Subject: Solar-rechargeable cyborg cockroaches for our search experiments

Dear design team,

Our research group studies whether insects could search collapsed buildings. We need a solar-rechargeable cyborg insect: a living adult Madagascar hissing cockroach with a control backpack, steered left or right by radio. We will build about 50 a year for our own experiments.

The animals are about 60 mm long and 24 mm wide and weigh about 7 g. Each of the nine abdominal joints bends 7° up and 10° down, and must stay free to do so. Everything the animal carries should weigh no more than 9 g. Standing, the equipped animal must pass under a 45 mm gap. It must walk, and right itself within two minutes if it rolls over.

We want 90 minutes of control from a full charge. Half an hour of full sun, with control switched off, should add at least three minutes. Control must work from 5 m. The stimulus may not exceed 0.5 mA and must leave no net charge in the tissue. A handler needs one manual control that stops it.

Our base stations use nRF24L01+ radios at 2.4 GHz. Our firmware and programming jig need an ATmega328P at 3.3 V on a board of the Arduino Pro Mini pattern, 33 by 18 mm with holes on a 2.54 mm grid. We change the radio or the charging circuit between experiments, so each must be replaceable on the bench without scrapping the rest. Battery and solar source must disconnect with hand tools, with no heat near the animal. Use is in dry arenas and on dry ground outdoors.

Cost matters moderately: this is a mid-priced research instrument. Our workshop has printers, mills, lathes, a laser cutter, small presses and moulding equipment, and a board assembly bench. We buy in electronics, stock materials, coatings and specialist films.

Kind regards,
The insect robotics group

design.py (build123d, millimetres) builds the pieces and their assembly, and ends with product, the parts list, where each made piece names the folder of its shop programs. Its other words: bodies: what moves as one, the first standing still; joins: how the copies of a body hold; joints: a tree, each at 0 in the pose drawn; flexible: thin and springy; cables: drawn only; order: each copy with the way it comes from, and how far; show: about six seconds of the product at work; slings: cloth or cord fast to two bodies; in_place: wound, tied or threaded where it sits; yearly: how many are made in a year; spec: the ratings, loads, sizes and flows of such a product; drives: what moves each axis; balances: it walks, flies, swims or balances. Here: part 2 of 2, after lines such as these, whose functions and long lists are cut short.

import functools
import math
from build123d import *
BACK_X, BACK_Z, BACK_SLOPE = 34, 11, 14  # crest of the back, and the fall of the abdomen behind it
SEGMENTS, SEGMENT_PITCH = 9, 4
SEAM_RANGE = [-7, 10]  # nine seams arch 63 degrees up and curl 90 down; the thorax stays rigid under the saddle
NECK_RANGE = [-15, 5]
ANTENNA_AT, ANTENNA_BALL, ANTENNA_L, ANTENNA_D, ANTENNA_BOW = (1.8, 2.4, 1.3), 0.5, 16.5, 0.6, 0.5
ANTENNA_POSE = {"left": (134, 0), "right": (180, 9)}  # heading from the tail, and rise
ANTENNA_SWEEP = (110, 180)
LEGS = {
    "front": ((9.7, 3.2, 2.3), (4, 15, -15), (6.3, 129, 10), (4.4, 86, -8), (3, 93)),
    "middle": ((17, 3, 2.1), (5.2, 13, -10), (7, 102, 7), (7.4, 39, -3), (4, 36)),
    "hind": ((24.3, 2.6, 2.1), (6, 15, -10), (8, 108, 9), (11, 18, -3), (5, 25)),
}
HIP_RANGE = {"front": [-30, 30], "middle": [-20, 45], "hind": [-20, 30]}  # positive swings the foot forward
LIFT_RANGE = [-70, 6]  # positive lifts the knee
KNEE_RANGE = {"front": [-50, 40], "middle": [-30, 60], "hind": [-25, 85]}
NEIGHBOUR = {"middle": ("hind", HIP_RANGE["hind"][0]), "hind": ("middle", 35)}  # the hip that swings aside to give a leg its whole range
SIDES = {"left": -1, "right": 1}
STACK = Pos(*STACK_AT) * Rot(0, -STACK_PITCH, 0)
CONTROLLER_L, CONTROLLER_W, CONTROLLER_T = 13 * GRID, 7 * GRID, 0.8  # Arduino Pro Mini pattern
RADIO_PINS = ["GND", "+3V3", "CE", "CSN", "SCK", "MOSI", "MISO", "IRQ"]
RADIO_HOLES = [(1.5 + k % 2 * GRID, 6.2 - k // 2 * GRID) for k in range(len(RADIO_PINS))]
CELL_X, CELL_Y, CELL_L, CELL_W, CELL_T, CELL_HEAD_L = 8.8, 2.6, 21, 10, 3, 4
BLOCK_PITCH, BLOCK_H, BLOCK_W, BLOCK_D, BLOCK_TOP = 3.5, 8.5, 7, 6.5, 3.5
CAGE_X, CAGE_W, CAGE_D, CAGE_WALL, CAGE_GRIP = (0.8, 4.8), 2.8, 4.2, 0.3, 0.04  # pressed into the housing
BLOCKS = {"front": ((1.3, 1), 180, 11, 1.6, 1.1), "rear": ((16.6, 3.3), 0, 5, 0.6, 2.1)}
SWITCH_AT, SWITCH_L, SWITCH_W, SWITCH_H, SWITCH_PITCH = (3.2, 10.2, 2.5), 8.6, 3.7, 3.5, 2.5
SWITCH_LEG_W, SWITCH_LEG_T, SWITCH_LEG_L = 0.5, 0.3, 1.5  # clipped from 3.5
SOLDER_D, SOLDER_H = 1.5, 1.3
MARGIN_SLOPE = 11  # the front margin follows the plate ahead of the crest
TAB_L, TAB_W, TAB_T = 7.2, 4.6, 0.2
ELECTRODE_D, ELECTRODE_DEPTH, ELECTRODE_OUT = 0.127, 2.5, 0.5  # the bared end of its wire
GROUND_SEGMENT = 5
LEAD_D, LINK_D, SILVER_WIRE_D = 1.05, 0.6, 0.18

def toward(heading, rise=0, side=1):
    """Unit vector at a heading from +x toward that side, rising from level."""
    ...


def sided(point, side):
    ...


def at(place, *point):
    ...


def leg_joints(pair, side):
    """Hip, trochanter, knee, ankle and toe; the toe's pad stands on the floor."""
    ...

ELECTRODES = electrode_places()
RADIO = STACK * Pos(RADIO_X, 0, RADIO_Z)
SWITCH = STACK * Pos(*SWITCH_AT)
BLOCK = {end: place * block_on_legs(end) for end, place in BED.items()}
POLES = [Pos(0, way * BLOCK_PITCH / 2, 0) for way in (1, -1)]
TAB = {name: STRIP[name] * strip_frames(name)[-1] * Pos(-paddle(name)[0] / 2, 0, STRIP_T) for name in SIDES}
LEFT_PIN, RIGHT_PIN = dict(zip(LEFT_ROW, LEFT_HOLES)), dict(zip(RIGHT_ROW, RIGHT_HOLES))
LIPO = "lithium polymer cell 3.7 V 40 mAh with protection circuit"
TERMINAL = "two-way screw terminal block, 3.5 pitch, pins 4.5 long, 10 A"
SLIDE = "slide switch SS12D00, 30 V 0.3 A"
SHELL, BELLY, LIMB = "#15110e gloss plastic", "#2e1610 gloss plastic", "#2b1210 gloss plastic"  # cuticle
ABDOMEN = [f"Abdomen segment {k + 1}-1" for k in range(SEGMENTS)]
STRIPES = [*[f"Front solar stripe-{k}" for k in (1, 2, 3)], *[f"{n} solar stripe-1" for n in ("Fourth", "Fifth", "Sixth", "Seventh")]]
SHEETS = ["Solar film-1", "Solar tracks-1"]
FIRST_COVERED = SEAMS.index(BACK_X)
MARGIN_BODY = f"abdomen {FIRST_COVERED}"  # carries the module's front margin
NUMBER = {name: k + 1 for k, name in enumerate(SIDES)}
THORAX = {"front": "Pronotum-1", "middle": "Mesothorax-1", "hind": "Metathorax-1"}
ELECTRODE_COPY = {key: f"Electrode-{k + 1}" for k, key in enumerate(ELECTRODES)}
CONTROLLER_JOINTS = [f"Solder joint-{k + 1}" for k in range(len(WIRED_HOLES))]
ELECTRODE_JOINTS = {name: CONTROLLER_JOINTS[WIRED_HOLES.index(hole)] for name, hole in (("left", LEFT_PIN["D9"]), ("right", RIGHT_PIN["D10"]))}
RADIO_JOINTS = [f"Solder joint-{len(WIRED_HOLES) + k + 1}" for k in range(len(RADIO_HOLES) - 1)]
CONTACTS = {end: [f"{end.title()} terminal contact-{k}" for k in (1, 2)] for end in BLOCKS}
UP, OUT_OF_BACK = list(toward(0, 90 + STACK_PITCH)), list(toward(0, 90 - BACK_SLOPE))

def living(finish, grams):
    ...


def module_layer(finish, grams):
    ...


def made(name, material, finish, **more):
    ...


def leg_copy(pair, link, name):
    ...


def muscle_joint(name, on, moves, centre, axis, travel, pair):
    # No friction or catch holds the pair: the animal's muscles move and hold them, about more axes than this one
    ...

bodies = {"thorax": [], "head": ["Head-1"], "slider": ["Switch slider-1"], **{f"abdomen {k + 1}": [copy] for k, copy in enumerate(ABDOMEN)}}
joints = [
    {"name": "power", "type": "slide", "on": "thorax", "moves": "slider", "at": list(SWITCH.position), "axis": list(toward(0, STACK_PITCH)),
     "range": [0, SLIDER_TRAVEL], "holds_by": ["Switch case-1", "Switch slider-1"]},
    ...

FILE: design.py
for name, side in SIDES.items():
    bodies[f"{name} antenna"] = [f"Antenna-{NUMBER[name]}"]
    bodies[f"abdomen {SEGMENTS}"].append(ELECTRODE_COPY[name, "cercus"])
    bodies[f"abdomen {GROUND_SEGMENT}"].append(ELECTRODE_COPY[name, "ground"])
    bodies[MARGIN_BODY] += [f"{name.title()} contact strip-1", f"Contact tab-{NUMBER[name]}"]
    joints.append(muscle_joint(f"{name} antenna sweep", "head", f"{name} antenna", sided(ANTENNA_AT, side), (0, 0, side),
                               [heading - ANTENNA_POSE[name][0] for heading in ANTENNA_SWEEP], ["Head-1", f"Antenna-{NUMBER[name]}"]))
    for pair in LEGS:
        leg, (hip, trochanter, knee, *_) = f"{name} {pair}", leg_joints(pair, side)
        coxa_copy, femur_copy, tibia_copy, tarsus_copy = (leg_copy(pair, link, name) for link in ("coxa", "femur", "tibia", "tarsus"))
        clear = {"after": {f"{name} {NEIGHBOUR[pair][0]} hip": NEIGHBOUR[pair][1]}} if pair in NEIGHBOUR else {}
        bodies |= {f"{leg} coxa": [coxa_copy], f"{leg} femur": [femur_copy], f"{leg} tibia": [tibia_copy, tarsus_copy]}
        joints += [
            muscle_joint(f"{leg} hip", "thorax", f"{leg} coxa", hip, (0, 0, side), HIP_RANGE[pair], [THORAX[pair], coxa_copy]) | clear,
            muscle_joint(f"{leg} lift", f"{leg} coxa", f"{leg} femur", trochanter, (knee - trochanter).cross(Vector(0, 0, 1)).normalized(), LIFT_RANGE, [coxa_copy, femur_copy])
            | {"lifted": True},  # pressing down raises the animal
            muscle_joint(f"{leg} knee", f"{leg} femur", f"{leg} tibia", knee, (0, 0, side), KNEE_RANGE[pair], [femur_copy, tibia_copy]) | clear,
        ]
bodies[MARGIN_BODY] += [*SHEETS, "Front band-1"]
for k, copy in enumerate(STRIPES):
    bodies[f"abdomen {FIRST_COVERED + k + 1}"].append(copy)
ANIMAL_COPIES = [*THORAX.values(), "Head-1", *[f"Antenna-{k}" for k in NUMBER.values()], *ABDOMEN,
                 *[leg_copy(pair, link, name) for pair in LEGS for link in ("coxa", "femur", "tibia", "tarsus") for name in SIDES]]


def cable(d, finish, *stops):
    """A wire through (body, point) stops, running at each toward the next."""
    points = [Vector(point) for _, point in stops]
    legs = [(b - a).normalized() for a, b in zip(points, points[1:])]
    ways = [(a + b).normalized() for a, b in zip(legs[:1] + legs, legs + legs[-1:])]
    return {"d": d, "finish": finish, "through": [[body, list(point), list(way)] for (body, _), point, way in zip(stops, points, ways)]}


def on(body, *points):
    return [(body, point) for point in points]


def stacked(*points):
    return on("thorax", *[at(STACK, *point) for point in points])


def soldered(hole):
    return stacked((*hole, CONTROLLER_T + SOLDER_H))


def radio_pin(name):
    return on("thorax", at(RADIO, *RADIO_HOLES[RADIO_PINS.index(name)], 0))


def switch_leg(number):
    return on("thorax", at(SWITCH, number * SWITCH_PITCH, 0, -SWITCH_LEG_L))


def entry(end, pole, shift=0):
    """Out of a terminal's cage, to over its mouth."""
    return on("thorax", *[at(BLOCK[end] * POLES[pole], sum(CAGE_X) / 2 + shift, 0, z) for z in (BLOCK_D - 2.5, BLOCK_D - 1)])


def electrode_end(name, site):
    body = f"abdomen {SEGMENTS if site == 'cercus' else GROUND_SEGMENT}"
    return on(body, at(ELECTRODES[name, site], ELECTRODE_OUT + 1.5, 0, 0.1), at(ELECTRODES[name, site], ELECTRODE_OUT, 0, 0))


def tab_end(name):
    """The lead's bared end lies on the strip's metal, under the front half of the tab."""
    return on(MARGIN_BODY, *[at(TAB[name], x, 0, SILVER_WIRE_D / 2) for x in (TAB_L / 2 + 2, TAB_L / 2, 0)])


RED, BLACK, SILVER = "#b0182c plastic", "black plastic", "silver"
# Rails
#   solar: two strings of three stages, 1.9 V open, 14 mA at 0.95 V in full sun; gold tracks, copper-clad strips, tabs and silver leads to the rear block
#   cell: the converter's 4.2 V, 2.3 mA, in parallel with the 3.7 V 40 mAh cell at the front block; red and black leads on to the switch and the controller, 19 mA
#   3.3 V: the controller's regulator, 150 mA at most; the microcontroller takes 4 mA and the radio 14 mA, by the red and black links
# Outputs and inputs
#   left cercus: D9; right cercus: D10; 3.3 V, 50 Hz, through 1k and a 2.2 uF capacitor, so that the tissue takes 0.2 mA each way and no net charge;
#     each by its coated silver wire, and back by the two ground wires from the fifth segment
#   radio: D8 enable, D7 select, D11 to D13 serial bus, by five links
#   stop: the slide switch cuts the controller and so the pulses. There is no motor, brake, encoder or fan.
cables = [
    cable(LEAD_D, BLACK, *stacked((CELL_X, -0.5, 9.55), (5, -0.3, 10.15), (0.3, 0.2, 11.95), (-3.5, 1, 15.45), (-4.2, 1.5, 19.55), (-1.8, 1.5, 23.05), (2.8, 1, 23.85), (7.3, 0.4, 22.15)), entry("front", 0, 0.5)[1]),
    cable(LEAD_D, RED, *stacked((CELL_X, 3.5, 9.25), (5.5, 3.7, 9.65), (1.7, 4.2, 11.35), (-1.2, 5, 15.35), (-1.6, 5.5, 20.45), (1.3, 5.5, 24.25), (5.2, 5, 24.85), (8.5, 4.1, 22.45)), entry("front", 1, 0.5)[1]),
    cable(LEAD_D, BLACK, entry("front", 0, -0.6)[1], *stacked((11.5, 1, 20.45), (13, 4, 21.05), (14.5, 7.8, 18.85), (15, 9.8, 14.25), (14, 10, 8), (11.6, 9.2, 4.2), (8.8, 8, 2.6)), *soldered(RIGHT_PIN["GND"])),
    cable(LEAD_D, RED, entry("front", 1, -0.6)[1], *stacked((12.6, 4.1, 20.15), (16.4, 5.6, 18.85), (19.4, 8.2, 15.45), (19.8, 10.5, 10.05), (17, 11.2, 4.4), (12, 11.3, 1.6), (6.5, 11.4, 1.1)), *switch_leg(0)),
    cable(LINK_D, RED, *switch_leg(-1), *stacked((1.3, 10, 0), (2.6, 8.9, -0.5), (*RIGHT_PIN["RAW"], 0))),
    cable(LEAD_D, BLACK, *soldered(LEFT_PIN["GND"]), *stacked((8.5, -6.3, 3.3), (4.8, -3.2, 3.5), (3.6, 1, 3.3), (4.4, 4.4, 3.8)), *radio_pin("GND")),
    cable(LINK_D, RED, *soldered(RIGHT_PIN["+3V3"]), *stacked((10.9, 7.5, 3.3), (8.9, 6.6, 4)), *radio_pin("+3V3")),
    cable(LEAD_D, "#e0701c plastic", *soldered(LEFT_PIN["D8"]), *stacked((26, -7.4, 2.9), (20, -7.3, 2.8), (14.5, -6.3, 3), (10.3, -4, 2.9), (7.5, 0, 3.1)), *radio_pin("CE")),
    cable(LINK_D, "#d8b828 plastic", *soldered(LEFT_PIN["D7"]), *stacked((24, -5.8, 2.3), (16.5, -5.2, 3.8), (11.8, -4, 4), (9.6, -0.8, 4)), *radio_pin("CSN")),
    cable(LINK_D, "#28489c plastic", *soldered(RIGHT_PIN["D13"]), *stacked((21, 6.8, 2.5), (14, 5.4, 2.5), (8.8, 3.2, 3.4)), *radio_pin("SCK")),
    cable(LINK_D, "#2c7c44 plastic", *soldered(RIGHT_PIN["D12"]), *stacked((24, 5.7, 2.9), (16, 4.6, 3.4), (11.3, 3.7, 3.5), (8.5, 0.6, 3.9)), *radio_pin("MISO")),
    cable(LINK_D, "white plastic", *soldered(RIGHT_PIN["D11"]), *stacked((26, 6.7, 3.5), (15, 6, 4.1), (11, 4.4, 4.2)), *radio_pin("MOSI")),
    cable(SILVER_WIRE_D, SILVER, *entry("rear", 1), *on("thorax", (18.3, 2.2, 31.25), (14.8, 0.3, 33.5), (11.3, -2, 34.9), (6.6, -6, 33.2), (3.9, -9, 29.6), (4, -11, 25.8), (7.4, -12.5, 21.4)), *tab_end("left")),
    cable(SILVER_WIRE_D, SILVER, *entry("rear", 0), *on("thorax", (18.6, 7.2, 31.25), (16.2, 9, 34.6), (15.3, 10, 37.6), (16.6, 11, 39), (19.8, 13, 35.7), (22.3, 14.5, 30), (26.5, 16, 24.5)), *tab_end("right")),
    cable(SILVER_WIRE_D, SILVER, *soldered(LEFT_PIN["D9"]), *on("thorax", (22.5, -10.5, 13.8), (26, -15.8, 12.6)), *on("abdomen 3", (34, -16, 13.2)), *on("abdomen 5", (43, -13, 13.5)),
          *on("abdomen 7", (51, -10.5, 13.6)), *on("abdomen 9", (61, -9, 12.6), (66, -8.7, 9), (65.6, -8.2, 4.8)), *electrode_end("left", "cercus")),
    cable(SILVER_WIRE_D, SILVER, *soldered(RIGHT_PIN["D10"]), *on("thorax", (24, 7.5, 14.8), (31, 7, 12.8)), *on("abdomen 4", (39.5, 9, 11.8)), *on("abdomen 5", (45, 10, 13.3)),
          *on("abdomen 7", (52, 10, 14.5)), *on("abdomen 9", (61, 10, 12.7), (63.5, 10, 9), (65.6, 9, 7.5), (65, 8, 4.4)), *electrode_end("right", "cercus")),
    cable(SILVER_WIRE_D, SILVER, *soldered(LEFT_PIN["GND"]), *on("thorax", (1.4, -9.6, 11.6), (5, -10.3, 11.9), (13.5, -10.8, 12.5), (20, -12.5, 12.2)), *on("abdomen 2", (28, -16.5, 11)),
          *on("abdomen 4", (38, -18, 8.5)), *on("abdomen 5", (43, -16.8, 5.2)), *electrode_end("left", "ground")),
    cable(SILVER_WIRE_D, SILVER, *soldered(LEFT_PIN["GND"]), *on("thorax", (1.3, -9.5, 12), (7, -10, 15.2), (13.5, -10.3, 16.9), (19.5, -10, 16.2), (25, -6.5, 14.8), (26, 1, 13.8), (25.5, 10, 12.2)),
          *on("abdomen 2", (29, 17.5, 10)), *on("abdomen 4", (38, 18.5, 8)), *on("abdomen 5", (43, 16.8, 5.2)), *electrode_end("right", "ground")),
]

# Alternating tripods. Hip and knee of each pair of legs, at the front and at the back of a stride
TRIPODS = [[("left", "front"), ("right", "middle"), ("left", "hind")], [("right", "front"), ("left", "middle"), ("right", "hind")]]
# Every foot travels 6.5, and the middle feet stay far enough ahead to keep the backpack's weight inside each tripod
STRIDE = {"front": ((18, 22), (0, 0)), "middle": ((40, 2), (22, 0)), "hind": ((18, -12), (-18, 16))}


def stride(swing, inner=None):
    """One tripod lifts and swings ahead while the other pushes back. In a turn, the inner side steps the other way."""
    lift, reach = {}, {}
    for k, tripod in enumerate(TRIPODS):
        for name, pair in tripod:
            hip, knee = STRIDE[pair][(k != swing) != (name == inner)]
            lift[f"{name} {pair} lift"] = LIFT_RANGE[1] if k == swing else 0
            reach |= {f"{name} {pair} hip": hip, f"{name} {pair} knee": knee}
    feel = {f"{name} antenna sweep": (170 if k == swing else 125) - ANTENNA_POSE[name][0] for k, name in enumerate(SIDES)}
    return [{"move": lift, "seconds": 0.15}, {"move": reach | feel, "seconds": 0.4}]


def shift_middle(hip, knee):
    """Standing on the other four, it moves both middle feet."""
    lifts = [{f"{name} middle lift": lift for name in SIDES} for lift in (LIFT_RANGE[1], 0)]
    reach = {f"{name} middle {joint}": angle for name in SIDES for joint, angle in (("hip", hip), ("knee", knee))}
    return [{"move": move, "seconds": 0.15} for move in (lifts[0], reach, lifts[1])]


AT_REST = {joint["name"]: 0 for joint in joints}
ARCHED = {f"abdomen bend {k + 1}": SEAM_RANGE[0] if k < FIRST_COVERED else 1 for k in range(SEGMENTS)}

product = {
    "name": "Solar-rechargeable cyborg cockroach",
    "yearly": 50,
    "pieces": {
        "Pronotum": living(SHELL, 0.9), "Mesothorax": living(SHELL, 1.2), "Metathorax": living(SHELL, 1), "Head": living(SHELL, 0.12), "Antenna": living(LIMB, 0.003),
        **{f"Abdomen segment {k + 1}": living(BELLY, grams) for k, grams in enumerate([0.5, 0.5, 0.55, 0.55, 0.5, 0.42, 0.3, 0.18, 0.07])},
        **{f"{pair.title()} {link}": living(LIMB, grams) for pair in LEGS for link, grams in (("coxa", 0.014), ("femur", 0.014), ("tibia", 0.009), ("tarsus", 0.003))},
        **made("Saddle", "rubber NBR", "#a89c9c rubber"),
        **made("Controller board", "FR4", "#24407c plastic"),
        **made("Radio board", "FR4", "black plastic"),
        **made("Converter board", "FR4", "#2c7858 plastic"),
        **made("Radio pad", "foam", "black foam"),
        **made("Cell pad", "foam", "black foam"),
        **made("Cell base", "PET", "clear"),
        **made("Cell guard", "PET", "clear"),
        **made("Converter pad", "PET", "black plastic"),
        **made("Left contact strip", "PET", "#9c8428 gloss plastic", flexible=True),  # both are cut from copper-clad, gold-flashed film, metal side up
        **made("Right contact strip", "PET", "#9c8428 gloss plastic", flexible=True),
        **made("Contact tab", "fabric", "#d8bca4 fabric"),  # cut from plated, conductive fabric tape
        "Solar film": module_layer("#90a088 clear", 0.0035),
        "Solar tracks": module_layer("gold", 0.0005),
        **{f"{n} solar stripe": module_layer("#10304c gloss plastic", 0.003) for n in ("Front", "Fourth", "Fifth", "Sixth", "Seventh")},
        "Front band": {"bought": "polyimide tape 3 x 0.05", "finish": "#8c8418 clear", "grams": 0.006, "flexible": True},
        "Electrode": {"bought": "solid silver wire 0.127, PFA coated to 0.18: its own end, bared for 3", "finish": "silver", "grams": 0.0004},
        "Crystal": {"bought": "crystal 16 MHz, HC-49/S", "finish": "nickel", "grams": 0.5},
        "Cell pouch": {"bought": LIPO, "finish": "aluminium", "grams": 1},
        "Cell head": {"bought": LIPO, "finish": "#a87808 gloss plastic", "grams": 0.15},
        "Terminal housing": {"bought": TERMINAL, "finish": "#2a80cc plastic", "material": "PA6", "grams": 0.22},
        "Front terminal contact": {"bought": TERMINAL, "finish": "nickel", "material": "brass", "grams": 0.28},
        "Rear terminal contact": {"bought": TERMINAL, "finish": "nickel", "material": "brass", "grams": 0.28},
        "Switch case": {"bought": SLIDE, "finish": "nickel", "grams": 0.28},
        "Switch slider": {"bought": SLIDE, "finish": "black plastic", "grams": 0.02},
        **{f"{name} bed": {"bought": "two-part epoxy resin", "finish": "clear", "material": "resin", "grams": grams} for name, grams in (("Switch", 0.03), ("Front block", 0.04), ("Rear block", 0.03))},
        "Solder joint": {"bought": "solder Sn96.5Ag3Cu0.5", "finish": "tin", "material": "tin", "grams": 0.016},
        "Cell liner": {"bought": "polyimide tape 12 x 0.05, short strip", "finish": "#b05400 clear", "grams": 0.002, "flexible": True},
        "Inner wrap": {"bought": "polyimide tape 12 x 0.05, first turn", "finish": "#a83c00 clear", "grams": 0.045, "flexible": True},
        "Outer wrap": {"bought": "polyimide tape 12 x 0.05, second turn", "finish": "#b05400 clear", "grams": 0.05, "flexible": True},
    },
    "bodies": bodies,
    "joints": joints,
    "joins": [
        *[["Saddle-1", plate, "glue"] for plate in THORAX.values()],  # cyanoacrylate
        ["Saddle-1", "Outer wrap-1", "glue"], ["Saddle-1", "Controller board-1", "glue"],
        ["Switch case-1", "Switch bed-1", "glue"], ["Switch bed-1", "Controller board-1", "glue"], ["Crystal-1", "Radio board-1", "solder"],
        *[[joint, "Controller board-1", "solder"] for joint in CONTROLLER_JOINTS],
        *[[joint, "Radio board-1", "solder"] for joint in RADIO_JOINTS],
        *[[contact, "Converter board-1", "solder"] for pair in CONTACTS.values() for contact in pair],
        *[[contact, f"Terminal housing-{k + 1}", "press"] for k, pair in enumerate(CONTACTS.values()) for contact in pair],
        *[[f"{end.title()} block bed-1", other, "glue"] for k, end in enumerate(BLOCKS) for other in ("Converter board-1", f"Terminal housing-{k + 1}")],
        *[[f"Radio pad-{k}", other, "glue"] for k in (1, 2) for other in ("Controller board-1", "Radio board-1")],
        *[[f"Cell pad-{k}", other, "glue"] for k in (1, 2) for other in ("Radio board-1", "Cell base-1")],
        *[["Inner wrap-1", other, "glue"] for other in ("Controller board-1", "Radio board-1", "Cell guard-1", "Outer wrap-1", "Converter pad-1")],
        ["Cell liner-1", "Cell pouch-1", "glue"], ["Cell base-1", "Cell pouch-1", "glue"], ["Cell guard-1", "Cell pouch-1", "glue"], ["Converter pad-1", "Converter board-1", "glue"], ["Outer wrap-1", "Converter board-1", "glue"],
        *[[stripe, ABDOMEN[FIRST_COVERED + k], "glue"] for k, stripe in enumerate(STRIPES)],  # skin adhesive; the overlaps stay free
        ["Solar film-1", ABDOMEN[FIRST_COVERED - 1], "glue"],  # the front margin, which anchors the band and both strips
        ["Front band-1", "Solar film-1", "glue"], *[["Front band-1", f"{name.title()} contact strip-1", "glue"] for name in SIDES],
        *[[f"{name.title()} contact strip-1", "Solar tracks-1", "glue"] for name in SIDES],  # conductive adhesive film, on the minus and the plus pad
        *[[f"{name.title()} contact strip-1", f"Contact tab-{NUMBER[name]}", "glue"] for name in SIDES],  # the tab's conductive adhesive, with the lead's end under it
        *[[copy, ABDOMEN[-1 if site == "cercus" else GROUND_SEGMENT - 1], "glue"] for (_, site), copy in ELECTRODE_COPY.items()],  # a bead of cyanoacrylate
    ],
    # A limp foil, not cloth: its arches rise and flatten at every seam between these two plates, and never come taut
    "slings": [[copy, MARGIN_BODY, f"abdomen {SEGMENTS}"] for copy in SHEETS],
    "drives": [],  # none: the animal's muscles move every joint, and the controller only stimulates its cerci
    "balances": True,  # it walks
    "cables": cables,
    "order": [
        {"put": ANIMAL_COPIES},
        {"group": "controller", "steps": [
            {"put": ["Controller board-1"]},
            # Each is soldered in place with its wire, and the seven links are left standing up with long bared tails
            {"put": [joint for joint in CONTROLLER_JOINTS if joint not in ELECTRODE_JOINTS.values()], "from": UP, "travel": 5},
            {"put": ["Switch bed-1"], "in_place": "poured"},  # the switch goes into it wet
            {"put": ["Switch case-1", "Switch slider-1"], "from": UP, "travel": 8}]},
        {"group": "radio", "steps": [
            {"put": ["Radio board-1"]},
            {"put": ["Crystal-1"], "from": UP, "travel": 6}]},
        {"group": "cell", "steps": [
            {"put": ["Cell pouch-1", "Cell head-1"]},
            {"put": ["Cell base-1"], "from": [-c for c in UP], "travel": 5},
            {"put": ["Cell liner-1"], "from": [0, -1, 0], "travel": 5},
            {"put": ["Cell guard-1"], "from": UP, "travel": 5}]},
        {"group": "converter", "steps": [
            {"put": ["Converter board-1"]},
            *[{"put": [f"Terminal housing-{k + 1}", *CONTACTS[end]], "from": UP, "travel": 10} for k, end in enumerate(BLOCKS)],
            {"put": [f"{end.title()} block bed-1" for end in BLOCKS], "in_place": "poured"}]},
        {"group": "backpack", "steps": [
            {"put": ["@controller"]},
            {"put": ["Radio pad-1", "Radio pad-2"], "from": UP, "travel": 10},
            {"put": ["@radio"], "from": UP, "travel": 10},  # it is threaded on the links' tails and slides down them
            {"put": RADIO_JOINTS, "from": UP, "travel": 6},  # the tails are soldered from above and clipped
            {"put": ["Cell pad-1", "Cell pad-2"], "from": UP, "travel": 10},
            {"put": ["@cell"], "from": UP, "travel": 10},
            {"put": ["Inner wrap-1"], "in_place": "wound"},
            {"put": ["Converter pad-1"], "from": UP, "travel": 10},
            {"put": ["@converter"], "from": UP, "travel": 10},
            {"put": ["Outer wrap-1"], "in_place": "wound"},  # after the trimmer is set to 4.2 V
            # The four silver wires come last, outside the tape, where an iron can renew them: two into D9 and D10, two lapped on the left ground joint
            *[{"put": [joint], "path": [list(Vector(UP) * 1.5), [0, side * 5, 0]]} for joint, side in zip(ELECTRODE_JOINTS.values(), SIDES.values())],
            {"put": ["Saddle-1"], "from": [-c for c in UP], "travel": 10}]},
        {"put": ["@backpack"], "from": UP, "travel": 20},
        *[{"put": [ELECTRODE_COPY[key]], "from": list(place.x_axis.direction), "travel": 5} for key, place in ELECTRODES.items()],
        {"group": "solar module", "steps": [
            {"put": [*SHEETS, *STRIPES]},
            {"put": [f"{name.title()} contact strip-1" for name in SIDES], "from": [-c for c in toward(0, MARGIN_SLOPE - BACK_SLOPE)], "travel": 10},
            {"put": ["Front band-1"], "from": list(toward(0, 45)), "travel": 10},
            *[{"put": [f"Contact tab-{NUMBER[name]}"], "from": list(TAB[name].z_axis.direction), "travel": 5} for name in SIDES]]},
        {"put": ["@solar module"], "from": OUT_OF_BACK, "travel": 30},  # it is laid on the curled abdomen; as that straightens, the arches rise
    ],
    "show": [
        *shift_middle(*STRIDE["middle"][1]), *stride(0), *stride(1), *stride(0), *stride(1),
        *stride(0, "left"), *stride(1, "left"), *stride(0, "left"),
        {"move": AT_REST | ARCHED | {"neck": NECK_RANGE[1]}, "seconds": 1.2},
        {"move": AT_REST, "seconds": 1},
    ],
    "spec": {"grams": 15, "volts": 3.7, "watts": 0.07},  # the mass is an estimate, 7 g of animal and 8 g of backpack
}
